**To:** Design
**Subject:** Kick-off, brick-built radio-controlled robot on wheels

We need a humanoid robot on four wheels that children of eight and over build from bricks, pose by hand and drive by radio. Shops ask for it because our driving kits have no character, and our figures don't move. Plan for 50,000 a year.

**Use**
- Drives on dry, smooth indoor floors at 0.3 m/s or more.
- The base can turn right round inside a 250 mm circle.
- Doesn't topple when the driver slams the sticks from full ahead to full astern.
- Runs 15 minutes on a charge at an average draw of 4 W.
- Head, eyebrows, arms and fingers stay where the child puts them. A hand holds a 15 g accessory with its arm stretched out.

**Limits**
- Up to 260 mm to the top of the head, with the arms down. The base is at most 160 mm long and 145 mm wide.
- At most 700 g ready to run.

**Must fit**
- Our brick system: 8 mm pitch, studs 4.86 mm across and 1.6 mm high, plates 3.2 mm, bricks 9.6 mm, pin holes 4.74 mm, cross axles 4.86 mm, accessory bars 3.2 mm.
- Our existing two-stick 2.4 GHz handset.
- The 5 V micro-USB lead that we already pack.
- Later kits will reuse the receiver and its supply, with at least two more motors of the same size.

**Safety**
- EN 71 and EN 62115. A child must not reach cells, circuit boards or gears without a tool.

**Cost and making**
- Target €11 ex works, without handset and lead.
- We mould construction toys. Moulds are shared among kits, so a piece that only this robot can use needs a good reason. The factory assembles only the closed electrical units. The buyer builds everything else without tools.

---

**What the floor and the child ask for**

- At the 700 g limit each wheel carries 0.7 × 9.81 / 4 = 1.72 N.
- Turning on the spot is the hardest drive case, because the tyres scrub sideways. With wheels 80 mm apart lengthwise and 104 mm across, and friction of 1.0, each tyre pushes with 0.61 of its load. A side needs 2 × 1.72 × 0.61 × 0.028 = 0.059 N m, or 0.050 N m at my estimated 600 g.
- The shoulder has the hardest posing case. An arm of about 33 g centred 55 mm out gives 0.018 N m, and 15 g at 112 mm adds 0.016 N m: 0.034 N m in all.

**Design decisions**

1. **The two sides run at different speeds; nothing steers.** Front wheels steered by 30° on this wheelbase would give a radius of 80 / tan 30° = 139 mm, and a circle over 400 mm across. They would also need a steering linkage. Turning about its middle, the base sweeps about 182 mm.

2. **All four wheels are driven, with one motor a side.** With one driven wheel a side, the base would pivot about the undriven axle and sweep about 246 mm, which leaves almost nothing for slip. Two idler gears a side take the drive to front and rear. Tyres of 56 × 26 mm make the base 130 mm wide; with the bumper it is 140 mm long.

3. **Three gear stages give 96 to 1.** The stages are 40/9, 40/10 and 54/10, module 0.5. A 130-size brushed motor at 6 V then gives 0.0007 × 96 × 0.75 = 0.050 N m running and 0.0029 × 96 × 0.75 = 0.21 N m at its 0.75 A limit. Two stages of 24 to 1 would need 0.059 / (24 × 0.75) = 0.0033 N m from the motor, more than it gives at that limit. Unloaded speed is 12,500 / 96 = 130 rpm, or 0.38 m/s. If one wheel takes the whole peak, the last pinion's teeth see 0.21 / 5.4 / 0.0025 = 15.6 N, about 34 MPa over a 3 mm face.

4. **One case half and one bulkhead are each used twice.** This serves the cost target: two moulds instead of four. The motors sit head to tail between the bulkheads. Steel pins of 2 × 12 mm carry the step gears and idlers, trapped between blind seats in case and bulkhead, so they need no clips. Acetal meets nylon in every mesh, as unlike plastics wear each other less.

5. **The receiver and cells have a box of their own, which is the robot's waist.** Inside the drive block they would save a housing, but later kits couldn't reuse them. The box is 4 × 4 × 8 studs in size and stands upright. Four friction pins hold it to the deck beams. Each lets go at an estimated 27 N, so they hold 108 N against the 2.5 N of a base hanging from a lifted robot. A child who holds the robot flat by its base asks more of them: about 350 g above the waist, centred an estimated 95 mm up, give 0.35 × 9.81 × 0.095 = 0.33 N m. The box then tips over a deck beam's edge, 11.7 mm from two pins and 3.7 mm from the other two, and the far ones take 0.33 × 0.0117 / (2 × (0.0117² + 0.0037²)) = 13 N each. The four pins that hold these two beams to the drive block lie 8 mm lower and take up to 14 N. Barbs sloped at 30° would let go at 16 N, too close to that. At 45°, with friction of 0.2, they hold 16 × tan 56.3° / tan 41.3° = 27 N.

6. **Two 400 mAh lithium cells in series.** One cell couldn't supply 6 V without a boost converter. Two hold 2 × 3.7 × 0.4 = 2.96 Wh; 15 minutes at 4 W takes 1 Wh. Walls keep every pin hole out of the cells' bay.

7. **Four ports, and a plug that stacks.** This robot uses one port, with two cores for each motor. A plastic tongue finds the port 0.9 mm before metal meets metal, so a slanting push meets plastic first.

8. **Shoulders and elbows are ball joints.** Two pinned hinges in series would swing both ways but couldn't twist, and they add a link and 8 mm of reach at every joint. The 10.2 mm ball runs on four rails moulded slightly tight. I estimate 0.055 N m against the 0.034 needed.

9. **The head turns and rocks on separate joints.** A snapped turntable turns it, and a friction pin above lets it rock 14.5° each way. Rocked fully over, the crown reaches about 236 mm.

10. **Fingers clip on a 3.2 mm bar**, the system's own size, so the hands fit other kits too.

11. **The controller ramps the motors over 0.4 s.** That is 0.38 / 0.4 = 0.95 m/s², or 0.1 g. With its arms held out the robot tips at an estimated 0.25 g. When a stick is let go the motors coast.

**Making**

- Bricks, beams and housings: injection-moulded ABS, with 0.6° of draft on most drawn walls. Studs are 0.06 mm larger than their seats, so the moulds must hold these sizes to 0.02 mm.
- Pins, axles and fingers: moulded acetal, which stands repeated snapping. Gears: acetal and nylon.
- Lamps, lenses and the box's button: polycarbonate. Tyres: thermoplastic elastomer, stripped off the core.
- Port and plug contacts: blanked phosphor bronze, tinned. At 800,000 port blades a year, a strip tool pays.
- Port headers: glass-filled PBT, which stands soldering.
- Turntable: nylon ring, acetal disc. Cell pads: die-cut foam. Circuit board: four-layer FR4.

**Bought**

- 2 motors, each with a 100 nF capacitor and a resettable fuse that holds 0.3 A.
- 8 gear pins ISO 2338 2 × 12; 8 tapping screws 2.2 × 6.5.
- 2 pouch cells with protection boards, a keyed four-pole connector, a micro-USB socket and a switch.

**Wiring**

- A four-core ribbon runs from the plug through a notch in the drive block. The notch and the plug both pinch its 1.2 mm cores to 1 mm. Over 100 mm is free and lies folded under the box.
- The cells' leads are about 60 mm long, so they plug in while the shells lie side by side.
- No wire goes to the head or arms.

**Factory assembly**

1. Fit pinions, capacitors, fuses and ribbon to the motors, and seat these between the bulkheads.
2. Set pins and gears in the case halves, close them over the bulkheads and drive four screws.
3. Press the blades into their headers and solder the board.
4. Lay the button in the front shell, screw the board in over it, stick the cells into the back shell, connect them and close with two screws.
5. Weld the plug round its contacts and ribbon.

**The buyer's build**

1. Deck beams and bumper on the drive block, then nose and bonnet.
2. Waist box, torso core, chest and back.
3. Neck, head, arms and hands.
4. Wheels, and last the plug on its port.

For service, the wheels and the bricks round both units come off first. The box then opens with two screws, the drive block with four.

**Check against the brief**

- Height: met, 233 mm with the head level, and about 239 mm with it rocked fully over and an eyebrow upright, against 260 mm.
- Base: met, 140 × 130 mm against 160 × 145 mm.
- Turning circle: met by geometry, about 182 mm against 250 mm; slip to be tested.
- Mass: 600 g by estimate, to be weighed.
- Speed: 0.38 m/s unloaded; loaded speed to be tested.
- Toppling: 0.1 g against about 0.25 g; to be tested.
- Running time: the cells hold nearly three times the energy; to be tested.
- Poses: to be tested at every joint. By estimate the shoulder holds 0.055 N m against 0.034 when new; how much grip the jaws lose by creep has to be worked out.
- Brick system and charging lead: met by the 8 mm pitch, studs of 4.86 × 1.6 mm, plates of 3.2 mm, bricks of 9.6 mm, pin holes of 4.74 mm, axles of 4.86 mm, bars of 3.2 mm and the micro-USB socket.
- Handset: the receiver works at 2.4 GHz; pairing to be tested.
- Two more motors: met while they run. Four bridges are free, and four motors draw 4 × 0.25 = 1 A of the 2 A supply. All four stalled at 0.75 A could overload it with 3 A, so the controller switches the added motors off when the sum reaches 2 A; this robot's own two take 1.5 A at most. The cut-off is to be tested.
- Toy safety: screws close the box and the drive block, and a weld closes the plug; compliance with both standards to be tested.
- Building without tools: everything outside the closed units presses, snaps or stretches on by hand; the forces are to be tested with children.
- Cost: not costed, so the €11 isn't shown; pieces, bought parts and factory work must be added up before release. Repeated halves, shared moulds, brushed motors and no steering serve it.
- Pieces for this robot only: none, as far as fit goes. Even the eyebrow and the flank wedges join by the system's holes and studs, so other kits can use them; which kits share each mould is still to be planned.

Trade-offs that I accept: wheels pull off at an estimated 20 to 60 N, a single pin takes about 27 N to pull out, and nothing is sealed against water.

Two loads aren't settled. Snapping an arm on strains the jaws to an estimated 35 MPa, close to the yield of ABS, so their fatigue must be worked out, or the catching lip made shallower. At 700 g a long spin would load the motors above their running torque, with 0.059 N m a side against 0.050: the controller must cut such spins short, unless a sum of the motors' heat clears them.

One risk stays open: held flat, the pins at the waist and under its two deck beams have about twice the hold they need, but a hard swing by the base could still pull them out, and the upper body could drop on a foot. Before release both places must be tested with the robot held flat and swung; one that lets go needs more pins.

design.py (build123d, millimetres) builds the pieces and their assembly, and ends with product, the parts list, where each made piece names the folder of its shop programs. Part 1 of 3:

FILE: design.py
"""Brick-built radio-controlled robot. It looks along -y, and its left is +x."""

import math
from functools import cache

from build123d import *


# ---------------------------------------------------------------- sizes of the studded brick system
U = 8  # pitch of studs and holes
PLAY = 0.1  # each side of a brick stands this far inside the grid
PLATE = 3.2
BRICK = 3 * PLATE
GRIP = 4.8  # the circle that walls and tubes leave for a stud
TIGHT = 0.06  # studs and axles are this much larger than their seats; the system needs moulds that hold these sizes to 0.02
STUD_D, STUD_H = GRIP + TIGHT, 1.6
LEAD = 0.3  # lead-in chamfer
ROOF = 1.1
TUBE_D, TUBE_BORE = U * math.sqrt(2) - GRIP, 4.6
POCKET_D, POCKET_H = 2.2, 0.5  # a piece that is gated underneath has a pocket there for the gate's mark
TUBE_MIDDLE, WALL_POCKET = (TUBE_D + TUBE_BORE) / 4, GRIP / 2 - PLAY  # where it lies: from the axis of a tube, and from that of a seat
LIP = 2.3  # height of a slope's low end
DRAFT = 0.6
LEAN = math.tan(math.radians(DRAFT))
SHUT_OFF = 4  # degrees of lean on a step along which a mould's halves shut on each other
COVE = 0.6  # radius of the inside corners of the larger thin shells, half their wall
SIDE_Z = 5.6  # height of side studs, holes and balls above a brick's base
BEAM_W, BEAM_T = 7.4, U - 2 * PLAY
BORE_D, BORE_H = 6.2, 0.8  # counterbore of a pin hole
WAIST, PIN_D = 4.74, 4.82  # a pin hole at its narrowest, and the friction pin in it
PIN_FLOAT = PLAY  # the second of two pins can lie so far to either side in its slot, as its collar can in the counterbore
PIN_BORE, PIN_SLIT, PIN_SLIT_L, BARB, BARB_W = 3, 1.1, 5.7, 0.25, 4.7
BARB_RAMP = 45  # degrees from the axis: a pull of some 27 N closes the slit, and the pin comes out
CROSS, RIB = 4.8, 1.8  # cross axle
SEAT_PLAY = 0.04  # a wheel's seat clears its axle by this wherever it doesn't grip
BAR_D, BAR_OUT, BAR_COLLAR = 3.2, 8.6, 4  # bar for clips, its distance from the studs, and its collars
BRACKET_T = 1.6
BALL_D, BALL_OUT = 10.2, 2 * U  # BALL_OUT: from the middle of the brick
STEM_ROOT, STEM_NECK = 5.4, 4.3
JAW_TIP, JAW_H, JAW_W = 4.2, 8, 7.7  # a socket's jaws: reach past the ball's middle, height and half width
JAW_RECESS, JAW_WINDOW = (-7.6, 2.3, 4.4, 0.6), (-2.2, 1.5, 3.4)  # in each jaw: from, to, width and depth
# Two rails in each jaw bear on the ball with 14 N each and hold 0.055 N m about any axis; an outstretched arm with 15 g in its hand takes 0.034.
RAIL_ANGLE, RAIL_TIGHT, RAIL_LAND = 45, 0.14, 0.3  # where they bear, from the line between the jaws; by how much the ball is larger; how far they run past it
JAW_CATCH, JAW_THROAT, JAW_FLARE = 0.22, 1, 5.8  # a lip catches the ball so deep; the yoke rounds off so far behind it; half the gap at the tips
UP = (Align.CENTER, Align.CENTER, Align.MIN)
DOWN = (Align.CENTER, Align.CENTER, Align.MAX)


def fitted(part, studs=(), seats=(), pins=()):
    """Notes on a piece where its studs or axle ends, its seats and its snap pins lie."""
    part.studs, part.seats, part.pins = list(studs), list(seats), list(pins)
    return part


def row(n):
    return [(i - (n - 1) / 2) * U for i in range(n)]


def cells(n, m, z):
    return [(x, y, z) for x in row(n) for y in row(m)]


def size(n):
    return n * U - 2 * PLAY


def oblong(length, width, x=0, y=0, r=0):
    with BuildSketch() as outline:
        with Locations((x, y)):
            RectangleRounded(length, width, r) if r else Rectangle(length, width)
    return outline.sketch


def figure(corners):
    with BuildSketch() as outline:
        Polygon(*corners, align=None)
    return outline.sketch if outline.face().normal_at().Z > 0 else Sketch([-outline.face()])


def drafted(outline, low, high, parting=None):
    """An outline raised from low to high, with draft both ways from the parting."""
    parting = low if parting is None else parting
    with BuildPart() as body:
        if high > parting:
            extrude(outline.moved(Pos(Z=parting)), high - parting, taper=DRAFT)
        if low < parting:
            below = extrude(outline.moved(Pos(Z=parting)), parting - low, taper=DRAFT, mode=Mode.PRIVATE)
            mirror(below, Plane.XY.offset(parting))
    return body.part


def turned(profile):
    """A profile of (radius, height) points turned about z."""
    with BuildPart() as body:
        with BuildSketch(Plane.XZ):
            Polygon(*profile, align=None)
        revolve(axis=Axis.Z)
    return body.part


def taper(d, low, high):
    """A round post or core pin that is d across at low and narrows toward high."""
    return turned([(0, low), (d / 2, low), (d / 2 - LEAN * abs(high - low), high), (0, high)])


def post(d, free, root):
    """A boss that is d across at its free end."""
    return taper(d + 2 * LEAN * abs(root - free), root, free)


@cache
def stud(bore=0):
    r, top = STUD_D / 2, STUD_D / 2 - LEAN * STUD_H
    return turned([(bore / 2, 0), (r, 0), (top, STUD_H - LEAD), (top - LEAD, STUD_H), (bore / 2, STUD_H)])


def tube(height):
    """Tubes and posts stop just short of the rim, on which the piece seats."""
    return turned([(TUBE_BORE / 2, PLAY), (TUBE_D / 2, PLAY), (TUBE_D / 2 + LEAN * height, height), (TUBE_BORE / 2 - LEAN * height, height)])


def coved(hollow):
    """A hollow that is open at z = 0, with the corners between its walls and its roof rounded."""
    with BuildPart() as rounded:
        add(hollow)
        fillet([edge for edge in rounded.edges() if edge.center().Z > LEAD], COVE)
    return rounded.part


def pocketed(piece, x=0):
    """Sinks the gate's pocket into a piece's underside at x, in a post, tube or wall, and notes where it lies."""
    with BuildPart() as sunk:
        add(piece)
        with Locations((x, 0, 0)):
            Cone(POCKET_D / 2, POCKET_D / 2 - PLAY, POCKET_H, align=UP, mode=Mode.SUBTRACT)
    part = fitted(sunk.part, piece.studs, piece.seats)
    part.pocket = x
    return part


def room(n, m, depth):
    """The hollow under n x m studs, with the tubes or posts that grip them."""
    with BuildPart() as hollow:
        add(drafted(oblong((n - 1) * U + GRIP, (m - 1) * U + GRIP), 0, depth))
        if n > 1 and m > 1:
            with GridLocations(U, U, n - 1, m - 1):
                add(tube(depth), mode=Mode.SUBTRACT)
        elif n > 1 or m > 1:
            with GridLocations(U, U, max(n - 1, 1), max(m - 1, 1)):
                add(post(U - GRIP, PLAY, depth), mode=Mode.SUBTRACT)
    return hollow.part


@cache
def pin_hole():
    """A counterbored pin hole through one beam's thickness, about z, with draft from its middle."""
    waist, wide, end, ledge = WAIST / 2, BORE_D / 2, U / 2, BEAM_T / 2 - BORE_H
    half = [(waist + LEAN * ledge, ledge), (wide - 0.02, ledge), (wide, end), (0, end)]
    return turned([(waist, 0), *half, *[(r, -z) for r, z in half[::-1]]])


def pin_slot():
    """A pin hole whose bore is drawn out along x: it grips its pin between two flats, and takes up an error of the pitch."""
    with BuildPart() as slot:
        with BuildSketch() as waist:
            SlotCenterToCenter(2 * PIN_FLOAT, WAIST)
        extrude(waist.sketch, BEAM_T / 2 - BORE_H, taper=-DRAFT)
        mirror(about=Plane.XY)
        add(pin_hole())
    return slot.part


def cross(grow):
    """Section of the cross axle."""
    with BuildSketch() as section:
        Rectangle(CROSS + 1, RIB + grow)
        Rectangle(RIB + grow, CROSS + 1)
        Circle((CROSS + grow) / 2, mode=Mode.INTERSECT)
    return section.sketch


def cross_hole(low, high, waist=None):
    """The seat of a cross axle along z; it widens by the draft both ways from its waist."""
    waist = (low + high) / 2 if waist is None else waist
    with BuildPart() as hole:
        for end in (low, high):
            if end != waist:
                add(flared_cross(waist, end))
    return hole.part


def flared_ribs(waist, end, grow):
    with BuildPart() as ribs:
        for turn in (0, 90):
            loft([Pos(Z=z) * Rot(Z=turn) * oblong(CROSS + 2, RIB + grow + 2 * LEAN * abs(z - waist)) for z in (waist, end)])
    return ribs.part


def flared_cross(waist, end, grow=0):
    with BuildPart() as hole:
        add(flared_ribs(waist, end, grow))
        add(post(CROSS + grow, waist, end), mode=Mode.INTERSECT)
    return hole.part


def wheel_seat(mouth, end):
    """It grips a wheel's axle all along by the tips of two ribs: the hub springs oval, and lets go at some 30 N. Only the ribs' flanks have draft."""
    free, throat = TIGHT + SEAT_PLAY, mouth + math.copysign(3 * LEAD, end - mouth)
    with BuildPart() as seat:
        with BuildSketch(Plane.XY.offset(mouth)):
            Rectangle(RIB + 1, CROSS + 1)
            Circle((CROSS + free) / 2, mode=Mode.INTERSECT)
            Circle(CROSS / 2)
        extrude(amount=end - mouth)
        add(flared_ribs(end, mouth, free), mode=Mode.INTERSECT)
        add(turned([(0, mouth), (CROSS / 2 + LEAD, mouth), (CROSS / 2 - 2 * LEAD, throat), (0, throat)]))
    return seat.part


# ---------------------------------------------------------------- plates, bricks and tiles
def block(n, m, height, studs=None, parting=0):
    studs = cells(n, m, height) if studs is None else studs
    with BuildPart() as brick:
        add(drafted(oblong(size(n), size(m)), 0, height, parting))
        add(room(n, m, height - ROOF), mode=Mode.SUBTRACT)
        if studs:
            with Locations(*studs):
                add(stud())
    return fitted(brick.part, studs, cells(n, m, 0))


def make_plate_1x1():
    return block(1, 1, PLATE)


def make_plate_1x2():
    return block(2, 1, PLATE)


def make_plate_1x3():
    return block(3, 1, PLATE)


def make_plate_1x4():
    return block(4, 1, PLATE)


def make_plate_1x8():
    return block(8, 1, PLATE)


def make_plate_2x2():
    return block(2, 2, PLATE)


def make_plate_2x3():
    return block(3, 2, PLATE)


def make_plate_2x4():
    return block(4, 2, PLATE)


def make_plate_2x8():
    return block(8, 2, PLATE)


def make_plate_4x4():
    return block(4, 4, PLATE)


def make_plate_4x6():
    return block(6, 4, PLATE)


def make_plate_4x8():
    return block(8, 4, PLATE)


def make_plate_4x10():
    return block(10, 4, PLATE)


def make_brick_1x1():
    return block(1, 1, BRICK)


def make_brick_1x2():
    return block(2, 1, BRICK)


def make_brick_1x3():
    return block(3, 1, BRICK)


def make_brick_1x4():
    return block(4, 1, BRICK)


def make_brick_1x8():
    return block(8, 1, BRICK)


def make_brick_2x2():
    return block(2, 2, BRICK)


def make_brick_2x4():
    return block(4, 2, BRICK)


def make_brick_2x8():
    return block(8, 2, BRICK)


def make_tile_1x2():
    return pocketed(block(2, 1, PLATE, studs=[]))


def make_tile_1x4():
    return pocketed(block(4, 1, PLATE, studs=[]))


def make_tile_2x2():
    return pocketed(block(2, 2, PLATE, studs=[]), TUBE_MIDDLE)


HOLLOW_STUD = 3  # bore of an open stud
FLUTES, FLUTE_PITCH, FLUTE_W, FLUTE_H = 5, 2.4, 1.2, 0.2
RING_GRIP = 4.82  # a clear ring that bears all round its stud is less tight, or it cracks
NOTCH_W = 3.6  # where a round plate's wall is open for the studs below
NOTCH = (5.4, 1.9)  # width and height of a notch that clears a stud


def make_jumper_plate():
    with BuildPart() as plate:
        add(block(2, 1, PLATE, studs=[]))
        with Locations((0, 0, PLATE)):
            add(stud(HOLLOW_STUD))
    return fitted(plate.part, [(0, 0, PLATE)], cells(2, 1, 0))


def make_lamp_tile():
    with BuildPart() as tile:
        add(block(2, 1, PLATE, studs=[]))
        with Locations((0, 0, PLATE)), GridLocations(FLUTE_PITCH, 1, FLUTES, 1):
            Box(FLUTE_W, GRIP, FLUTE_H, align=DOWN, mode=Mode.SUBTRACT)
    return pocketed(fitted(tile.part, [], cells(2, 1, 0)))


def make_round_plate_1x1():
    r, seat, foot, depth = size(1) / 2, RING_GRIP / 2, GRIP / 2 + 1.25, PLATE - ROOF
    with BuildPart() as plate:
        add(turned([(seat, 0), (foot, 0), (foot, depth), (r, depth), (r, PLATE), (0, PLATE), (0, depth), (seat, depth)]))
        with Locations((0, 0, PLATE)):
            add(stud())
    return fitted(plate.part, [(0, 0, PLATE)], [(0, 0, 0)])


DOME_RIM, DOME_H = 2.6, 4.6


def round_room():
    """The hollow of a round 2 x 2 piece, as deep as a plate's: its wall is open where the four studs stand."""
    r, depth, notch = size(2) / 2, PLATE - ROOF, NOTCH[1] - PLAY
    with BuildPart() as hollow:
        Cylinder(r - 1.2, depth, align=UP)
        with Locations(*cells(2, 2, 0)):
            Cylinder(GRIP / 2, notch, align=UP)
        with PolarLocations(r, 4, 45):
            Box(3, NOTCH_W, notch, align=UP)
        add(tube(depth), mode=Mode.SUBTRACT)
    return hollow.part


def make_round_plate_2x2():
    r = size(2) / 2
    with BuildPart() as plate:
        Cylinder(r + 0.3, PLATE, align=UP)
        with Locations(*cells(2, 2, PLATE)):
            add(stud())
        Cylinder(r, 2 * PLATE, align=UP, mode=Mode.INTERSECT)
        add(round_room(), mode=Mode.SUBTRACT)
    return fitted(plate.part, cells(2, 2, PLATE), cells(2, 2, 0))


def make_clear_round_plate():
    return make_round_plate_2x2()


def make_dome():
    r = size(2) / 2
    with BuildPart() as dome:
        with BuildSketch(Plane.XZ):
            with BuildLine():
                Polyline((0, DOME_H), (0, 0), (r, 0), (r, DOME_RIM))
                TangentArc((0, DOME_H), (r, DOME_RIM), tangent=(1, 0))
            make_face()
        revolve(axis=Axis.Z)
        add(round_room(), mode=Mode.SUBTRACT)
        Cylinder(TUBE_BORE / 2 - 0.2, DOME_H - 1.6, align=UP, mode=Mode.SUBTRACT)
    return pocketed(fitted(dome.part, [], cells(2, 2, 0)), TUBE_MIDDLE)


# ---------------------------------------------------------------- slopes: the low end is at +x
def side_view(n, height, flat=0, curved=False, sunk=0.0):
    """A slope's profile, drawn out across y. flat: studs of level top; sunk: lowered for the room inside."""
    half, top, low = n * U / 2, height - sunk, LIP - sunk
    start = flat * U - half
    with BuildPart() as body:
        with BuildSketch(Plane.XZ):
            with BuildLine():
                Polyline((half, low), (half, -1), (-half - 1, -1), (-half - 1, top), (start, top))
                TangentArc((start, top), (half, low), tangent=(1, 0)) if curved else Line((start, top), (half, low))
            make_face()
        extrude(amount=4 * U, both=True)
    return body.part


def sloped_room(n, m, height, flat, curved, runs):
    """The hollows under a slope. runs: (first stud from the high end, studs, plates by which they are raised)."""
    roof = ROOF if curved else max(ROOF, math.hypot(1, (height - LIP) / ((n - flat) * U)))
    with BuildPart() as hollow:
        for first, count, raised in runs:
            with Locations(((first + (count - n) / 2) * U, 0, raised * PLATE)):
                add(room(count, m, height))
        add(side_view(n, height, flat, curved, roof), mode=Mode.INTERSECT)
    return hollow.part


def stair(n, steps):
    """What the plates under a slope's raised end take up, drawn out across y. Each riser leans back to the grid line."""
    foot, far, corners = PLATE * math.tan(math.radians(SHUT_OFF)), -(n + 2) * U, []
    for k in range(steps):
        x = (steps - k - n / 2) * U
        corners += [(x + foot, k * PLATE), (x, (k + 1) * PLATE)]
    with BuildPart() as body:
        with BuildSketch(Plane.XZ):
            Polygon((far, 0), *corners, (far, steps * PLATE), align=None)
        extrude(amount=4 * U, both=True)
    return body.part


def slope(n, m, height, flat=0, curved=False, steps=0, studded=False, cove=False):
    """steps: so many studs at the high end stand on plates, each one plate above the next. cove: its inside corners are rounded."""
    runs = [(i, 1, steps - i) for i in range(steps)] + [(steps, n - steps, 0)]
    studs = [(x, y, height) for x in row(n)[:flat] for y in row(m)] if studded else []
    seats = [(x, y, max(steps - i, 0) * PLATE) for i, x in enumerate(row(n)) for y in row(m)]
    with BuildPart() as brick:
        add(drafted(oblong(size(n), size(m)), 0, height + 1))
        add(side_view(n, height, flat, curved), mode=Mode.INTERSECT)
        if steps:
            add(stair(n, steps), mode=Mode.SUBTRACT)
        hollow = sloped_room(n, m, height, flat, curved, runs)
        add(coved(hollow) if cove else hollow, mode=Mode.SUBTRACT)
        for x, y, z in seats[:steps * m]:  # the raised seats take a whole stud
            with Locations((x, y, z)):
                add(turned([(0, 0), (GRIP / 2, 0), (GRIP / 2, STUD_H - LEAD), (GRIP / 2 - LEAD, STUD_H), (0, STUD_H)]), mode=Mode.SUBTRACT)
        if studs:
            with Locations(*studs):
                add(stud())
    return fitted(brick.part, studs, seats)


def make_slope_1x1():
    return pocketed(slope(1, 1, 2 * PLATE), -WALL_POCKET)


def make_clear_slope():
    return make_slope_1x1()


def make_slope_1x2():
    return pocketed(slope(1, 2, 2 * PLATE))


def make_slope_2x1():
    return pocketed(slope(2, 1, BRICK, flat=1))


def make_slope_4x3():
    return slope(4, 3, BRICK, flat=1, studded=True, cove=True)


def make_curve_2x1():
    return pocketed(slope(2, 1, 2 * PLATE, curved=True, steps=1), (U - GRIP) / 4 + PLAY)


def make_curve_2x2():
    return pocketed(slope(2, 2, 2 * PLATE, curved=True, steps=1), U / 2)


def make_curve_3x1():
    return pocketed(slope(3, 1, BRICK, curved=True), -U / 2)


def make_curve_3x2():
    return pocketed(slope(3, 2, BRICK, curved=True, cove=True), TUBE_MIDDLE - U / 2)


def make_curve_4x1():
    return pocketed(slope(4, 1, BRICK + PLAY, curved=True, steps=2), U)


CORNER_H, CORNER_R = 4 * PLATE, 7.5


def corner_body(outline, height, r):
    with BuildPart() as body:
        add(drafted(outline, 0, height))
        fillet(body.edges().group_by(Axis.Z)[-1].sort_by(Axis.X)[-1], r)
    return body.part


def corner_room():
    with BuildPart() as hollow:
        add(room(2, 1, CORNER_H - ROOF))
        add(corner_body(oblong(U + GRIP + PLAY, U), CORNER_H - ROOF, CORNER_R - 1.4), mode=Mode.INTERSECT)
    return hollow.part


def make_corner_brick():
    with BuildPart() as brick:
        add(corner_body(oblong(size(2), size(1)), CORNER_H, CORNER_R))
        add(corner_room(), mode=Mode.SUBTRACT)
    return pocketed(fitted(brick.part, [], cells(2, 1, 0)))


def make_inverted_slope():
    """Stands on one stud and overhangs toward +x; the overhang is cored from above through its open stud."""
    shoulder = BRICK - LIP
    with BuildPart() as brick:
        add(drafted(oblong(size(2), size(1)), 0, BRICK, shoulder))
        with BuildSketch(Plane.XZ):
            Polygon((0, 0), (U, 0), (U, shoulder), align=None)
        extrude(amount=U, both=True, mode=Mode.SUBTRACT)
        with Locations((-U / 2, 0, 0)):
            add(room(1, 1, BRICK - ROOF), mode=Mode.SUBTRACT)
        with Locations((-U / 2, 0, BRICK)):
            add(stud())
        with Locations((U / 2, 0, BRICK)):
            add(stud(HOLLOW_STUD))
            Cylinder(HOLLOW_STUD / 2, PLATE, align=DOWN, mode=Mode.SUBTRACT)
    return fitted(brick.part, cells(2, 1, BRICK), [(-U / 2, 0, 0)])


# ---------------------------------------------------------------- wedges: the studs stand in a row on y = 0, the wide end is at -x
WEDGE_N, WEDGE_EDGE = 4, 1.4
FLANK_N, FLANK_TIP = 6, 2  # studs in the chest's flank wedge, and in its curved tip


def wedge_plate(side):
    half, near = size(WEDGE_N) / 2, size(1) / 2
    studs = cells(WEDGE_N, 1, PLATE)
    with BuildPart() as plate:
        add(drafted(figure([(-half, -near), (half, -near), (half, near), (-half, near + U)]), 0, PLATE))
        add(room(WEDGE_N, 1, PLATE - ROOF), mode=Mode.SUBTRACT)
        with Locations(*[(x, U + WEDGE_EDGE, 0) for x in row(WEDGE_N)[:-1]]):
            Box(NOTCH[0], U, NOTCH[1], align=UP, mode=Mode.SUBTRACT)
        if side < 0:
            mirror(about=Plane.XZ, mode=Mode.REPLACE)
        with Locations(*studs):
            add(stud())
    return fitted(plate.part, studs, cells(WEDGE_N, 1, 0))


def make_left_wedge_plate():
    return wedge_plate(1)


def make_right_wedge_plate():
    return wedge_plate(-1)


def flank_form(sunk):
    """The flank wedge's curved tip and bevelled side."""
    with BuildPart() as form:
        add(side_view(FLANK_N, BRICK, FLANK_N - FLANK_TIP, True, sunk))
        with BuildSketch(Plane.YZ):
            Polygon((U / 2, BRICK - sunk), (1.5 * U, LIP - sunk), (2 * U, LIP - sunk), (2 * U, 2 * BRICK), (U / 2, 2 * BRICK), align=None)
        extrude(amount=FLANK_N * U, both=True, mode=Mode.SUBTRACT)
    return form.part


def flank_outline(inset):
    half, near = FLANK_N * U / 2 - inset, U / 2 - inset
    return figure([(-half, -near), (half, -near), (half, near), (FLANK_N * U / 2 - FLANK_TIP * U - inset / 4, near + U), (-half, near + U)])


def flank_room():
    with BuildPart() as hollow:
        add(drafted(flank_outline((U - GRIP) / 2), 0, BRICK))
        add(flank_form(ROOF + 0.2), mode=Mode.INTERSECT)
        add(coved(hollow.part), mode=Mode.REPLACE)
        with Locations(*[(x, U / 2, 0) for x in row(FLANK_N - 1)[:FLANK_N - FLANK_TIP]]):
            add(tube(BRICK), mode=Mode.SUBTRACT)
    return hollow.part


def flank_wedge(side):
    xs = row(FLANK_N)[:FLANK_N - FLANK_TIP]
    studs = [(x, 0, BRICK) for x in xs]
    with BuildPart() as brick:
        add(drafted(flank_outline(PLAY), 0, BRICK + 1))
        add(flank_form(0), mode=Mode.INTERSECT)
        add(flank_room(), mode=Mode.SUBTRACT)
        with Locations((row(FLANK_N)[FLANK_N - FLANK_TIP], U + 1, 0)):
            Box(NOTCH[0], U, NOTCH[1], align=UP, mode=Mode.SUBTRACT)
        with Locations(*studs):
            add(stud())
        if side < 0:
            mirror(about=Plane.XZ, mode=Mode.REPLACE)
    return fitted(brick.part, studs, [(x, y, 0) for x in xs for y in (0, side * U)])


def make_left_flank_wedge():
    return flank_wedge(1)


def make_right_flank_wedge():
    return flank_wedge(-1)


# ---------------------------------------------------------------- pieces that turn the studs sideways, toward -y
def make_side_stud_brick():
    side = [(x, -U / 2, SIDE_Z) for x in row(2)]
    with BuildPart() as brick:
        add(block(2, 1, BRICK, parting=SIDE_Z))
        with Locations(*[Location(p, (90, 0, 0)) for p in side]):
            add(stud())
            Cylinder(STUD_D / 2, 3 * PLAY, align=DOWN)
    return fitted(brick.part, cells(2, 1, BRICK) + side, cells(2, 1, 0))


def bracket(way):
    """A 1 x 2 plate with a 2 x 2 leaf that rises from it (way 1) or hangs from it (way -1)."""
    root, face = PLATE * (way < 0), -U / 2 - BRACKET_T
    side = [(x, face, root + way * z) for x in row(2) for z in (U / 2, 1.5 * U)]
    tip = root + way * (2 * U - PLAY)
    with BuildPart() as piece:
        add(block(2, 1, PLATE))
        with BuildSketch(Plane.YZ):
            Polygon((face, root), (2 * PLAY - U / 2, root), (2 * PLAY - U / 2, root + way * PLATE), (-U / 2, root + way * PLATE),
                    (-U / 2 - 2 * U * LEAN, tip), (face, tip), align=None)
        extrude(amount=size(2) / 2, both=True)
        with Locations(*[Location(p, (90, 0, 0)) for p in side]):
            add(stud())
    return fitted(piece.part, cells(2, 1, PLATE) + side, cells(2, 1, 0))


def make_hanging_bracket():
    return bracket(-1)


def make_rising_bracket():
    return pocketed(bracket(1))


# ---------------------------------------------------------------- bricks with holes along y
def hole_brick(n, holes, cut):
    """Solid round its holes, and cored from below, also under its open studs."""
    depth = SIDE_Z - BORE_D / 2 - 0.7
    with BuildPart() as brick:
        add(drafted(oblong(size(n), size(1)), 0, BRICK))
        add(room(n, 1, depth), mode=Mode.SUBTRACT)
        with Locations(*cells(n, 1, BRICK)):
            add(stud(HOLLOW_STUD if n > 1 else 0))
        if n > 1:
            with Locations(*cells(n, 1, 0)):
                add(taper(HOLLOW_STUD - 0.4, 0, BRICK - ROOF), mode=Mode.SUBTRACT)
        with Locations(*[Location((x, 0, SIDE_Z), (90, 0, 0)) for x in holes]):
            add(cut, mode=Mode.SUBTRACT)
    return fitted(brick.part, cells(n, 1, BRICK), cells(n, 1, 0) + [(x, 0, SIDE_Z) for x in holes])


def make_hole_brick_1x1():
    return hole_brick(1, [0], pin_hole())


def make_hole_brick_1x4():
    return pocketed(hole_brick(4, row(3), pin_hole()))


def make_axle_brick():
    return pocketed(hole_brick(2, [0], cross_hole(-U / 2, U / 2)))


def make_eye_plate():
    """A smooth 1 x 2 plate with an eye over its +x stud."""
    with BuildPart() as plate:
        add(drafted(oblong(size(2), size(1)), 0, SIDE_Z + BEAM_W / 2))
        with BuildSketch(Plane.XZ):
            Rectangle(2 * U, 2 * PLATE)
            with Locations((U / 2, SIDE_Z)):
                Circle(BEAM_W / 2 - PLAY)
        extrude(amount=U, both=True, mode=Mode.INTERSECT)
        add(room(2, 1, PLATE - ROOF), mode=Mode.SUBTRACT)
        with Locations(Location((U / 2, 0, SIDE_Z), (90, 0, 0))):
            add(pin_hole(), mode=Mode.SUBTRACT)
    return pocketed(fitted(plate.part, [], cells(2, 1, 0) + [(U / 2, 0, SIDE_Z)]))


# ---------------------------------------------------------------- ball joints and hands
def make_ball_brick():
    with BuildPart() as brick:
        add(block(2, 2, BRICK, parting=SIDE_Z))
        with Locations(Location((U - 0.5, 0, SIDE_Z), (0, 90, 0))):
            Cone(STEM_ROOT / 2, STEM_NECK / 2, BALL_OUT - U - BALL_D / 2 + 1.2, align=UP)
        with Locations((BALL_OUT, 0, SIDE_Z)):
            Sphere(BALL_D / 2)
            add(cross_hole(-BALL_D / 2, BALL_D / 2), mode=Mode.SUBTRACT)
    return fitted(brick.part, cells(2, 2, BRICK), cells(2, 2, 0))


def jaw_slots(reach=U + 1):
    """A long recess in each jaw's outer face, and the window whose far end is the lip that catches the ball."""
    with BuildPart() as slots:
        for start, end, width, floor in ((*JAW_RECESS[:3], JAW_W - JAW_RECESS[3]), (*JAW_WINDOW, BALL_D / 2 - JAW_CATCH - 1)):
            with BuildSketch(Plane.XZ.offset(floor)):
                with Locations((BALL_OUT + (start + end) / 2, SIDE_Z)):
                    SlotOverall(end - start, width)
            extrude(amount=reach - floor)
        mirror(about=Plane.XZ)
    return slots.part


def socket_room(reach=U):
    """The U between the jaws, about the ball's middle. Its sloping flanks are the rails; it flares toward the tips, to lead the ball in and to let its stem lean."""
    r, angle, top = BALL_D / 2, math.radians(RAIL_ANGLE), JAW_H / 2 + PLAY
    mouth, crest = r - JAW_CATCH, r * math.cos(angle) - 1.5 * PLAY
    flank = lambda y: (r - RAIL_TIGHT / 2 - y * math.cos(angle)) / math.sin(angle)
    half = [(mouth, flank(mouth)), (crest, flank(crest)), (crest + top - flank(crest), top), (0, top)]
    section = half + [(y, -z) for y, z in half[::-1]]
    flare = [(RAIL_LAND, crest - PLAY), (JAW_WINDOW[1] + 2 * PLAY, mouth), (JAW_TIP, JAW_FLARE), (reach, JAW_FLARE)]
    with BuildPart() as way:
        with BuildSketch(Plane.YZ.offset(-JAW_THROAT)):
            Polygon(*section, align=None)
            mirror(about=Plane.YZ)
        extrude(amount=reach + JAW_THROAT)
        with Locations((-JAW_THROAT, 0, 0)):
            add(turned(section))
        extrude(figure(flare + [(x, -y) for x, y in flare[::-1]]), top, both=True)
        split(bisect_by=Plane.YZ.offset(-r - PLAY / 2))
    return way.part


def yoke():
    root = U - 1 - BALL_OUT
    with BuildPart() as jaws:
        with BuildSketch(Plane.XZ):
            with Locations((JAW_TIP - 2 * U, 0)):
                SlotOverall(4 * U, JAW_H)
        extrude(amount=U, both=True)
        add(drafted(oblong(U - root, 2 * JAW_W, (U + root) / 2), -JAW_H, JAW_H, 0), mode=Mode.INTERSECT)
        add(socket_room(), mode=Mode.SUBTRACT)
    return jaws.part


def make_socket_brick():
    with BuildPart() as brick:
        add(block(2, 2, BRICK, parting=SIDE_Z))
        with Locations((BALL_OUT, 0, SIDE_Z)):
            add(yoke())
        add(jaw_slots(), mode=Mode.SUBTRACT)
    return fitted(brick.part, cells(2, 2, BRICK), cells(2, 2, 0))


FINGER_PITCH, CLIP_W, CLIP_R, CLIP_MOUTH = 6.4, 3.2, 3, 2.6
CLIP_TIGHT = 0.09  # the bar is this much larger than a clip's seat
FINGER_L, FINGER_T, FINGER_W = 11, 3.6, 4.2
TIP_SIZE, TIP_L, TIP_AT, TIP_ANGLE = 6.2, 8, (15, 3), 70  # the square block at a finger's end
THUMB_L, THUMB_TIP = 11, (16.5, 4.5)


def make_bar_plate():
    """A 1 x 2 plate with a bar along x, toward -y, for three clips; collars keep them on it."""
    arm, end = FINGER_PITCH - CLIP_W - 0.4, FINGER_PITCH + CLIP_W / 2 + 0.7
    with BuildPart() as plate:
        add(block(2, 1, PLATE, parting=PLATE / 2))
        with Locations(*[(side * FINGER_PITCH / 2, (1 - U / 2 - BAR_OUT) / 2, PLATE / 2) for side in (1, -1)]):
            Box(arm, BAR_OUT - U / 2 + 1, PLATE - 0.6)
        with Locations(Location((0, -BAR_OUT, PLATE / 2), (0, 90, 0))):
            Cylinder(BAR_D / 2, 2 * end)
            with Locations((0, 0, FINGER_PITCH / 2), (0, 0, -FINGER_PITCH / 2)):
                Cylinder(BAR_COLLAR / 2, arm)
            with Locations((0, 0, end), (0, 0, -end)):
                Cylinder(BAR_COLLAR / 2, 1)
    return fitted(plate.part, cells(2, 1, PLATE), cells(2, 1, 0))


def clip_cut():
    """The seat and mouth of a clip on the bar; the bar goes in from -x."""
    with BuildPart() as cut:
        with BuildSketch():
            Circle((BAR_D - CLIP_TIGHT) / 2)
            Polygon((0, CLIP_MOUTH / 2), (-1.4, CLIP_MOUTH / 2), (-CLIP_R - 0.2, CLIP_MOUTH / 2 + 0.8), (-CLIP_R - 0.2, -CLIP_MOUTH / 2 - 0.8),
                    (-1.4, -CLIP_MOUTH / 2), (0, -CLIP_MOUTH / 2), align=None)
        extrude(amount=CLIP_W, both=True)
    return cut.part


def tip_place():
    return Pos(*TIP_AT) * Rot(Z=TIP_ANGLE) * Rot(Y=90)


def make_finger():
    """Turns about z and curls toward +y."""
    with BuildPart() as finger:
        Cylinder(CLIP_R, CLIP_W)
        with Locations((FINGER_L / 2, 0)):
            Box(FINGER_L, FINGER_T, CLIP_W)
        with BuildSketch():
            Polygon((CLIP_R + 1, -FINGER_T / 2 - 0.4), (FINGER_L + 1, -FINGER_T / 2 - 0.4), (TIP_AT[0], TIP_AT[1] - FINGER_T), TIP_AT,
                    (FINGER_L - 1, FINGER_T / 2), (CLIP_R + 1, FINGER_T / 2), align=None)
        extrude(amount=FINGER_W / 2, both=True)
        with Locations(tip_place()):
            Box(TIP_SIZE, TIP_SIZE, TIP_L)
            with Locations((0, 0, TIP_L / 2)):
                Cylinder(BAR_D / 2, TIP_L - 1.5, align=DOWN, mode=Mode.SUBTRACT)
        add(clip_cut(), mode=Mode.SUBTRACT)
    return fitted(finger.part)


def make_thumb():
    with BuildPart() as thumb:
        with BuildSketch():
            Circle(CLIP_R)
            with Locations((THUMB_L / 2, 0)):
                SlotCenterToCenter(THUMB_L, FINGER_T)
            SlotCenterPoint(((THUMB_L + THUMB_TIP[0]) / 2, THUMB_TIP[1] / 2), THUMB_TIP, FINGER_T + 0.2)
            with Locations(THUMB_TIP):
                Circle(CLIP_R)
        extrude(amount=CLIP_W / 2, both=True)
        add(clip_cut(), mode=Mode.SUBTRACT)
        with Locations(Pos(*THUMB_TIP) * Rot(Z=240)):
            add(clip_cut(), mode=Mode.SUBTRACT)
    return fitted(thumb.part)


# ---------------------------------------------------------------- beams and connectors: holes along z, middle at the origin
def beam_outline(n):
    with BuildSketch() as outline:
        SlotCenterToCenter((n - 1) * U, BEAM_W)
    return outline.sketch


def hole_seats(holes):
    """A pin hole takes a pin in its middle, or a stud at either face."""
    return [(x, y, z) for x, y in holes for z in (-BEAM_T / 2, 0, BEAM_T / 2)]


def beam(n):
    holes = [(x, 0) for x in row(n)]
    with BuildPart() as piece:
        add(drafted(beam_outline(n), -BEAM_T / 2, BEAM_T / 2, 0))
        with Locations(*holes):
            add(pin_hole(), mode=Mode.SUBTRACT)
    return fitted(piece.part, [], hole_seats(holes))


def make_beam_2():
    return beam(2)


def make_beam_7():
    return beam(7)


BUMPER_N, BUMPER_RECESS = 9, (3.4, 0.7)


def make_bumper_beam():
    """Its holes run along z and y in turn."""
    xs = row(BUMPER_N)
    with BuildPart() as piece:
        add(drafted(oblong(size(BUMPER_N), BEAM_T, r=BEAM_W / 2), -BEAM_T / 2, BEAM_T / 2, 0))
        with Locations(*[(x, 0) for x in xs[::2]]):
            add(pin_hole(), mode=Mode.SUBTRACT)
        with Locations(*[Location((x, 0, 0), (90, 0, 0)) for x in xs[1::2]]):
            add(pin_hole(), mode=Mode.SUBTRACT)
        with Locations(*[(x, 0, z) for x in xs[1::2] for z in (-BEAM_T / 2, BEAM_T / 2)]):
            Box(GRIP + 1, BUMPER_RECESS[0], BUMPER_RECESS[1], mode=Mode.SUBTRACT)
    return fitted(piece.part, [], [(x, 0, 0) for x in xs])


def make_tee_beam():
    """Three holes along x, and a stem of two more along +y."""
    holes = [(x, 0) for x in row(3)] + [(0, U), (0, 2 * U)]
    with BuildPart() as piece:
        add(drafted(beam_outline(3), -BEAM_T / 2, BEAM_T / 2, 0))
        with Locations(Location((0, U + 0.5, 0), (0, 0, 90))):
            add(drafted(beam_outline(3 - 1 / U), -BEAM_T / 2, BEAM_T / 2, 0))
        with Locations(*holes):
            add(pin_hole(), mode=Mode.SUBTRACT)
    return fitted(piece.part, [], hole_seats(holes))


def make_eyebrow():
    """Two pin holes along z, and a cross hole along y in the barrel at +x."""
    with BuildPart() as brow:
        with Locations((-U / 2 + 2, 0)):
            add(drafted(oblong(U + 4 + BEAM_W, BEAM_W, r=BEAM_W / 2 - PLAY), -BEAM_T / 2, BEAM_T / 2, 0))
        with Locations(Location((U, 0, 0), (90, 0, 0))):
            Cylinder(BEAM_W / 2, BEAM_T)
            add(cross_hole(-U / 2, U / 2), mode=Mode.SUBTRACT)
        with Locations((-U, 0), (0, 0)):
            add(pin_hole(), mode=Mode.SUBTRACT)
    return fitted(brow.part, [], [(-U, 0, 0)])


def make_end_connector():
    """A pin hole along z, and a blind cross hole in the shank along +x."""
    with BuildPart() as piece:
        add(taper(BEAM_T, 0, BEAM_T / 2))
        add(taper(BEAM_T, 0, -BEAM_T / 2))
        with Locations(Rot(Y=90)):
            Cylinder(BEAM_W / 2, 1.5 * U - PLAY, align=UP)
            add(cross_hole(U / 2, 1.5 * U, U / 2), mode=Mode.SUBTRACT)
        add(pin_hole(), mode=Mode.SUBTRACT)
    return fitted(piece.part, [], [(0, 0, 0), (U, 0, 0)])


CARRIER_W, CARRIER_BORE = 11, 5.2


def make_axle_carrier():
    """Sits on two studs at z = 0 and carries a wheel's axle along z."""
    with BuildPart() as carrier:
        with Locations(Location((0, 0, CARRIER_W / 2), (90, 0, 0))):
            add(drafted(oblong(size(3), CARRIER_W, r=1.5), -BEAM_T / 2, BEAM_T / 2, 0))
        with Locations(*[Location((x, 0, CARRIER_W / 2 + 0.5), (90, 0, 0)) for x in (-U, U)]):
            add(pin_hole(), mode=Mode.SUBTRACT)
        with Locations((-U, 0), (U, 0)):
            Cylinder(GRIP / 2, STUD_H + PLAY, align=UP, mode=Mode.SUBTRACT)
        Cylinder(CARRIER_BORE / 2, CARRIER_W, align=UP, mode=Mode.SUBTRACT)
    return fitted(carrier.part, [], [(-U, 0, 0), (U, 0, 0)])


# ---------------------------------------------------------------- pins and axles, along x
def barb(catch, end):
    """A lip with a ramp on either side, so that it goes in and comes out."""
    crest, peak = PIN_D / 2 + BARB, catch + BARB / math.tan(math.radians(BARB_RAMP))
    with BuildPart() as lip:
        with BuildSketch(Plane.XY.offset(catch)):
            SlotOverall(2 * crest + PLAY, BARB_W, rotation=90)
        extrude(amount=end - catch)
        add(turned([(PIN_BORE / 2, catch), (PIN_D / 2, catch), (crest, peak), (BARB_W / 2 - PLAY / 4, end), (PIN_BORE / 2, end)]), mode=Mode.INTERSECT)
    return lip.part


def pin_half():
    """From the collar at z = 0 to a slit end that snaps behind the far counterbore; its barb is oval, and round once the slit has closed."""
    r, collar, catch, end = PIN_D / 2, BORE_H + PLAY / 2, U - BORE_H - PLAY, U - PLAY
    with BuildPart() as half:
        add(turned([(PIN_BORE / 2, 0), (BORE_D / 2 - PLAY, 0), (BORE_D / 2 - PLAY, collar), (r, collar), (r, catch), (PIN_BORE / 2, catch)]))
        add(barb(catch, end))
        with BuildSketch(Plane.YZ):
            with Locations((0, end)):
                SlotOverall(2 * PIN_SLIT_L, PIN_SLIT, rotation=90)
        extrude(amount=U, both=True, mode=Mode.SUBTRACT)
    return half.part


def make_friction_pin():
    with BuildPart() as pin:
        with Locations(Rot(Y=90), Rot(Y=-90)):
            add(pin_half())
    return fitted(pin.part, pins=[(-U / 2, 0, 0), (U / 2, 0, 0)])


def make_stud_pin():
    """Snaps into a hole toward -x and leaves an open stud on the face."""
    with BuildPart() as pin:
        with Locations(Rot(Y=-90)):
            add(pin_half())
        with Locations(Rot(Y=90)):
            add(stud(PIN_BORE))
    return fitted(pin.part, [(0, 0, 0)], pins=[(-U / 2, 0, 0)])


def axle_shaft(low, high):
    r = (CROSS + TIGHT) / 2
    with BuildPart() as shaft:
        extrude(cross(TIGHT).moved(Pos(Z=low)), high - low)
        add(turned([(0, low), (r - 0.5, low), (r + 0.5, low + 1), (r + 0.5, high - 1), (r - 0.5, high), (0, high)]), mode=Mode.INTERSECT)
    return shaft.part


def make_axle_pin():
    with BuildPart() as pin:
        with Locations(Rot(Y=-90)):
            add(pin_half())
        with Locations(Rot(Y=90)):
            Cylinder(BORE_D / 2 - PLAY, 2 * PLAY, align=(Align.CENTER, Align.CENTER, Align.MAX))
            Cylinder(PIN_BORE / 2, 1, align=DOWN)
            add(axle_shaft(-0.6, U - 2 * PLAY))
    return fitted(pin.part, [(U / 2, 0, 0)], pins=[(-U / 2, 0, 0)])


def axle(n):
    with BuildPart() as piece:
        with Locations(Rot(Y=90)):
            add(axle_shaft(-size(n) / 2, size(n) / 2))
    return fitted(piece.part, [(x, 0, 0) for x in row(n)])


def make_axle_2():
    return axle(2)


def make_axle_5():
    return axle(5)


# ---------------------------------------------------------------- eyes and neck
EYE_D, EYE_T, EYE_DISH = 24, 4.6, 1
EYE_STEP = (22.2, 2.8)  # diameter and height of the step round the rim
EYE_AXLE_IN = 3.4  # how much deeper than halfway an eye's axle is pushed into the face
RING_D, RING_TEETH, RING_H, RING_SEAT = 29.2, 28, 5.6, 2.4
RING_LOW = 7.5  # from the lower lugs' holes to the ring's underside
DISC_D = 22.8


def make_eye_ring():
    """A dished ring on a cross axle; four studs in the dish carry the lens."""
    r, wall, seat = EYE_D / 2, 1.4, size(2) / 2 + 0.5
    studs = cells(2, 2, EYE_T)
    with BuildPart() as ring:
        add(taper(EYE_D, 0, EYE_STEP[1]))
        fillet(ring.edges().group_by(Axis.Z)[-1], 2 * LEAD)
        add(taper(*EYE_STEP, EYE_T + EYE_DISH))
        fillet(ring.edges().group_by(Axis.Z)[-1], 2)
        with Locations((0, 0, EYE_T)):
            Cylinder(seat, EYE_DISH, align=UP, mode=Mode.SUBTRACT)
        add(turned([(BEAM_W / 2, 0), (r - wall, 0), (r - wall - PLAY, 1.6), (r - 2 * wall, EYE_T - wall), (BEAM_W / 2 + PLAY, EYE_T - wall)]), mode=Mode.SUBTRACT)
        with Locations(*studs):
            add(stud(HOLLOW_STUD))
        add(cross_hole(0, EYE_T, 0), mode=Mode.SUBTRACT)
    return fitted(ring.part, studs, [(0, 0, U / 2 - EYE_AXLE_IN)])


def lugs(reach):
    """Two lugs that run from BEAM_W / 2 beyond z = 0 to reach, with a hole along y at x = -8 and a slot at x = 8."""
    with BuildPart() as pair:
        for x, hole in ((-U, pin_hole()), (U, pin_slot())):
            with Locations(Location((x, 0, 0), (90, 0, 0))):
                add(drafted(oblong(BEAM_W, abs(reach) + BEAM_W / 2, y=(reach - math.copysign(BEAM_W / 2, reach)) / 2, r=1), -BEAM_T / 2, BEAM_T / 2, 0))
                add(hole, mode=Mode.SUBTRACT)
    return pair.part


def make_turntable_ring():
    """The fixed half; z = 0 is the height of its pin holes."""
    floor = RING_LOW + RING_H - RING_SEAT
    with BuildPart() as ring:
        extrude(gear_outline(RING_TEETH, RING_D / (RING_TEETH + 2)).moved(Pos(Z=RING_LOW)), RING_H)
        with Locations((0, 0, floor)):
            Cylinder(DISC_D / 2 + 0.2, RING_SEAT, align=UP, mode=Mode.SUBTRACT)
        add(lugs(RING_LOW + 1))
        add(taper(BEAM_W - 0.4, RING_LOW, floor - U + BORE_H + PLAY))
        add(post(WAIST, RING_LOW, 0), mode=Mode.SUBTRACT)
        add(post(WAIST, RING_LOW, floor), mode=Mode.SUBTRACT)
        with Locations((0, 0, floor)):
            Cylinder(BORE_D / 2, BORE_H + 2 * PLAY, align=DOWN, mode=Mode.SUBTRACT)
        for x in (-U, U):  # the lugs are cored from above
            add(drafted(oblong(4.4, GRIP, x), BORE_D / 2 + 1, floor, floor), mode=Mode.SUBTRACT)
    return fitted(ring.part, [], [(-U, 0, 0), (U, 0, 0)])


DISC_LOW = -6.4  # from the upper lugs' holes to the disc's underside


def make_turntable_disc():
    """The turning half, with a friction pin of its own; z = 0 is the height of its pin holes."""
    with BuildPart() as disc:
        with Locations((0, 0, DISC_LOW)):
            Cylinder(DISC_D / 2, RING_SEAT, align=UP)
        add(lugs(DISC_LOW + 1))
        add(turned([(DISC_D / 2, DISC_LOW), (RING_D, DISC_LOW), (RING_D, DISC_LOW + RING_SEAT + 0.2), (DISC_D / 2, DISC_LOW + RING_SEAT + 0.2)]), mode=Mode.SUBTRACT)
        with Locations(Location((0, 0, DISC_LOW), (180, 0, 90))):
            add(pin_half())
    return fitted(disc.part, [], [(-U, 0, 0), (U, 0, 0)])


# ---------------------------------------------------------------- wheels, about z, with the outer face toward +z
TYRE_D, TYRE_W, TYRE_WALL, CROWN = 56, 26, 2.7, 3.2
SIDEWALL, TYRE_STRETCH = 21, 0.2  # radius at which it is widest; how far the rim stretches its beads
TREADS, TREAD_DEPTH, TREAD_W, SIPE_W, TREAD_RIB = 14, 1.4, 4.4, 2.4, 1.4  # long and short grooves take turns on each side of a middle rib
RIM_D, RIM_W, RIM_WALL, BAND_D, BAND_W = 31, 23.6, 1.7, 33.6, 18
HUB_IN, HUB_OUT, WEB = -12.7, 7, (2.4, 4)
HUB_GRIP = HUB_IN + U  # the hub grips its axle up to here

SPOKES = 6


def tyre_section(sunk):
    """The tyre's outer form, so much further in."""
    r, w, bore = TYRE_D / 2 - sunk, TYRE_W / 2 - sunk, RIM_D / 2 - TYRE_STRETCH - sunk / 4
    shoulder, widest, bead = (r - CROWN + sunk / 3, w - 1), (SIDEWALL, w), (bore, RIM_W / 2 - sunk)
    with BuildPart() as form:
        with BuildSketch(Plane.XZ):
            with BuildLine():
                ThreePointArc((shoulder[0], -shoulder[1]), (r, 0), shoulder)
                for side in (1, -1):
                    Polyline(*[(x, side * z) for x, z in (shoulder, widest, (SIDEWALL - 2, w), bead)])
                Line(bead, (bore, -bead[1]))
            make_face()
        revolve(axis=Axis.Z)
    return form.part


def tread_groove(width, floor):
    """A cross groove from the middle rib outward; its floor falls toward the side, so that it leaves the mould."""
    with BuildPart() as groove:
        with BuildSketch(Plane.YZ.offset(SIDEWALL)):
            with Locations((0, (TYRE_W + TREAD_RIB) / 2)):
                SlotOverall(TYRE_W, width, rotation=90)
        extrude(amount=U)
        with BuildSketch(Plane.XZ):
            Polygon((0, 0), *floor, (floor[-1][0], 2 * TYRE_W), (0, 2 * TYRE_W), align=None)
        extrude(amount=U, both=True, mode=Mode.SUBTRACT)
    return groove.part


def make_tyre():
    r, w = TYRE_D / 2 - TREAD_DEPTH, TYRE_W / 2
    long = tread_groove(TREAD_W, [(r + 0.2, 0), (r - 0.7, w / 2), (r - CROWN + 0.4, w - 1.5), (SIDEWALL + 0.4, w + 0.3)])
    short = tread_groove(SIPE_W, [(r + 0.2, 0), (r - 0.3, w)])
    with BuildPart() as tyre:
        add(tyre_section(0))
        add(tyre_section(TYRE_WALL), mode=Mode.SUBTRACT)
        for groove, stagger in ((long, 0.25), (short, 0.75)):  # a long groove faces a short one across the rib
            with Locations(*[Rot(Z=((k + stagger) * 360 + flip) / TREADS) * Rot(X=flip) for k in range(TREADS) for flip in (0, 180)]):
                add(groove, mode=Mode.SUBTRACT)
    return fitted(tyre.part)


def make_rim():
    """The tyre's beads lie on either side of the raised band."""
    r, w, inner = RIM_D / 2, RIM_W / 2, RIM_D / 2 - RIM_WALL
    half = [(BAND_D / 2 - 0.15, BAND_W / 2 - 1), (r, BAND_W / 2), (r - PLAY / 2, w - LEAD), (r - PLAY - LEAD, w), (inner + LEAD, w), (inner, w - LEAD)]
    with BuildPart() as rim:
        add(turned([(BAND_D / 2, 0), *half, (inner - 0.2, WEB[1]), (0, WEB[1]), (0, WEB[0]), (inner - 0.2, WEB[0]), *[(a, -b) for a, b in half[::-1]]]))
        add(taper(BEAM_T, WEB[1], HUB_OUT))
        add(taper(BEAM_T + 0.2, WEB[0], HUB_IN))
        with PolarLocations(inner / 2 + 1.9, SPOKES):
            add(drafted(oblong(inner - 2.6, 1.3), WEB[0] + 0.5, HUB_OUT - 0.8))
        with PolarLocations(U + 1, SPOKES, 180 / SPOKES):
            Cylinder(GRIP / 2, 2 * HUB_OUT, mode=Mode.SUBTRACT)
        add(wheel_seat(HUB_IN, HUB_GRIP), mode=Mode.SUBTRACT)
        add(flared_cross(HUB_GRIP, HUB_OUT, TIGHT + 2 * SEAT_PLAY), mode=Mode.SUBTRACT)
    return fitted(rim.part, [], [(0, 0, HUB_OUT - U / 2)])


# ---------------------------------------------------------------- gear teeth
PRESSURE, BACKLASH = 20, 0.16  # degrees; play in modules


def gear_outline(teeth, module, shift=0.0):
    """Involute teeth, each flank one arc; a tooth points along +x."""
    pitch, angle = teeth * module / 2, math.radians(PRESSURE)
    base, tip, root = pitch * math.cos(angle), pitch + module * (1 + min(shift, 0)) + module * max(shift, 0) * 0.7, pitch - module * (1.25 - shift)
    involute = lambda a: math.tan(a) - a
    half = lambda r: (math.pi / 2 + 2 * shift * math.tan(angle) - BACKLASH / 2) / teeth + involute(angle) - involute(math.acos(min(base / r, 1)))
    at = lambda r, k, side: (r * math.cos(2 * math.pi * k / teeth + side * half(r)), r * math.sin(2 * math.pi * k / teeth + side * half(r)))
    middle = (max(base, root) + tip) / 2
    edges = []
    for k in range(teeth):
        edges += [Edge.make_three_point_arc(at(root, k, -1), at(middle, k, -1), at(tip, k, -1)), Edge.make_line(at(tip, k, -1), at(tip, k, 1)),
                  Edge.make_three_point_arc(at(tip, k, 1), at(middle, k, 1), at(root, k, 1)), Edge.make_line(at(root, k, 1), at(root, k + 1, -1))]
    return Sketch([Face(Wire(edges))])


# ---------------------------------------------------------------- drive block, all of it
# Each side is drawn about the middle of the block at axle height: x runs along the robot, y up and z outward.
AXLE_Z, WHEELBASE, TRACK = TYRE_D / 2, 80, 104
DECK = 44.9  # top of the drive block
CASE_L, CASE_W, CASE_TOP, CASE_BOTTOM = size(14), size(7) / 2, DECK - AXLE_Z, -20.1
CASE_WALL, CASE_FLOOR = 1.3, CASE_W - 1.1
CASE_CORNER = 1  # inside radius between its walls; it runs into the screw bosses that stand in two corners
MODULE, SHIFT = 0.5, 0.3
MOTOR_Z, PINION_Z, STEP_Z, IDLER_Z, OUTPUT_Z = 9, 10, 40, 50, 54  # teeth; both step gears are a wheel with a pinion
RATIO = STEP_Z / MOTOR_Z * STEP_Z / PINION_Z * OUTPUT_Z / PINION_Z  # 96 to 1: 0.38 m/s, and 0.05 N m a side, which turning on the spot takes
LAYERS, FACE = (14.6, 18.3, 22.1), 3  # where the three layers of greased wheels begin, and their width
GEAR_PIN, GEAR_PIN_L, GEAR_SEAT, GEAR_BORE = 2, 12, 1.98, 2.15  # ISO 2338 pins, trapped between two blind seats
GEAR_BOSS, INNER_BOSS = 4.4, 3.8  # round those seats, in the case and on the bulkhead
INNER_SEAT = GEAR_PIN + PLAY  # the bulkhead's seats have room for four pins to enter at once
JOURNAL, INNER_JOURNAL, RUN = 7.4, 5, 0.25
MOTOR_D, MOTOR_FLATS, MOTOR_L, MOTOR_CAP = 20.1, 15.1, 25, 5  # can motor 130
MOTOR_SHAFT, MOTOR_SHAFT_L, MOTOR_BOSS, MOTOR_BOSS_H = 2, 5.3, 6.1, 1.6
KNURLS, PINION_BORE = 12, 1.98  # the shaft's knurl carries the torque, so the press is light: 24 MPa round the bore
TAB, TAB_SPAN, TAB_REACH = (0.4, 2), 9, 10.3  # the motor's tags stand out of a flat of its end cap
LEG_D = 0.5  # wire legs of the capacitor and the fuse
PTC_D, PTC_T, PTC_PITCH, PTC_OUT = 7.4, 3.1, 5.1, 7.5  # radial resettable fuse, and its middle from the cut ends of its legs
BULKHEAD, CHEEK = (MOTOR_L / 2, MOTOR_L / 2 + 1.4), (1.3, 7)
STRUT_D = 7.8
BULKHEAD_SHORT = 1  # its ends stop short of the case by this, clear of the gate's mark and the rounded corners; the screw bosses guide it along the case


def apart(*teeth):
    return sum(teeth) * MODULE / 2


SECOND_AT = (0, -8)
FIRST_AT = (0, SECOND_AT[1] + apart(PINION_Z, STEP_Z))
MOTOR_X = MOTOR_FLATS / 2 + 1
MOTOR_AT = (MOTOR_X, FIRST_AT[1] - math.sqrt(apart(MOTOR_Z, STEP_Z) ** 2 - MOTOR_X ** 2))


def idler_at(end):
    """In mesh with the second gear's pinion and with that end's output gear."""
    near, far, line = apart(PINION_Z, IDLER_Z), apart(IDLER_Z, OUTPUT_Z), math.hypot(WHEELBASE / 2, SECOND_AT[1])
    angle = math.atan2(-SECOND_AT[1], WHEELBASE / 2) + math.acos((near ** 2 + line ** 2 - far ** 2) / (2 * near * line))
    return end * near * math.cos(angle), SECOND_AT[1] + near * math.sin(angle)


GEAR_PINS = [(FIRST_AT, LAYERS[0], LAYERS[1] + FACE), (SECOND_AT, LAYERS[1], LAYERS[2] + FACE),
             *[(idler_at(end), LAYERS[2], LAYERS[2] + FACE) for end in (1, -1)]]  # place, and where its gear begins and ends
AXLES = [(end * WHEELBASE / 2, 0) for end in (1, -1)]
END_PLAY = 0.2
SCREW_D, SCREW_L, SCREW_HEAD, SCREW_HEAD_H, PILOT, CLEAR = 2.2, 6.5, 4.2, 1.83, 1.75, 2.4  # tapping screws
BOSS_D, SPIGOT, FLANGE = 6.3, (3.8, 1), 1.4
CASE_SCREWS = [(27, -16.3), (-52, 13.1)]  # the other half's screws come in at -x
RAIL_X, DECK_PINS = 3 * U, (-3.5 * U, -U / 2, U / 2, 3.5 * U)
BUMPER_Y, BUMPER_Z, LINK_Y = -8.5 * U, 12.2, 6.5 * U
RIBBON_GRIP = 1  # the plug and the block pinch the ribbon's cores to this
RIBBON_Y, RIBBON_NOTCH = -9, (RIBBON_GRIP, 8)


def pin_foot(start):
    """The inner end of the pin whose gear begins at start."""
    return min(start - 1.2, CASE_FLOOR + PLAY - GEAR_PIN_L)


def case_outline(inset, top, r=0):
    return oblong(CASE_L - 2 * inset, top - CASE_BOTTOM - inset, y=(top + CASE_BOTTOM + inset) / 2, r=r)


def case_room(ceiling):
    with BuildPart() as hollow:
        add(drafted(case_outline(CASE_WALL, ceiling, CASE_CORNER), 0, CASE_FLOOR))
        fillet(hollow.edges().group_by(Axis.Z)[-1], COVE)
    return hollow.part


def screw_seat(flange, mouth):
    """Clearance hole and counterbore for a screw whose head bears at z = flange; it comes in from z = mouth."""
    with BuildPart() as seat:
        add(post(SCREW_HEAD + 0.2, flange, mouth))
        with Locations((0, 0, flange)):
            Cylinder(CLEAR / 2, 2 * FLANGE + 0.2)
    return seat.part


def deck_hole():
    """An upright pin hole in the block's top, about z; the pin's barb catches under the boss."""
    ledge, depth = PLATE - BORE_H, BEAM_T - 2 * BORE_H
    return turned([(0, PLATE), (BORE_D / 2, PLATE), (BORE_D / 2, ledge), (WAIST / 2 + LEAN * depth, ledge), (WAIST / 2, ledge - depth), (0, ledge - depth)])


def on_top(x, z):
    return Location((x, CASE_TOP, z), (-90, 0, 0))
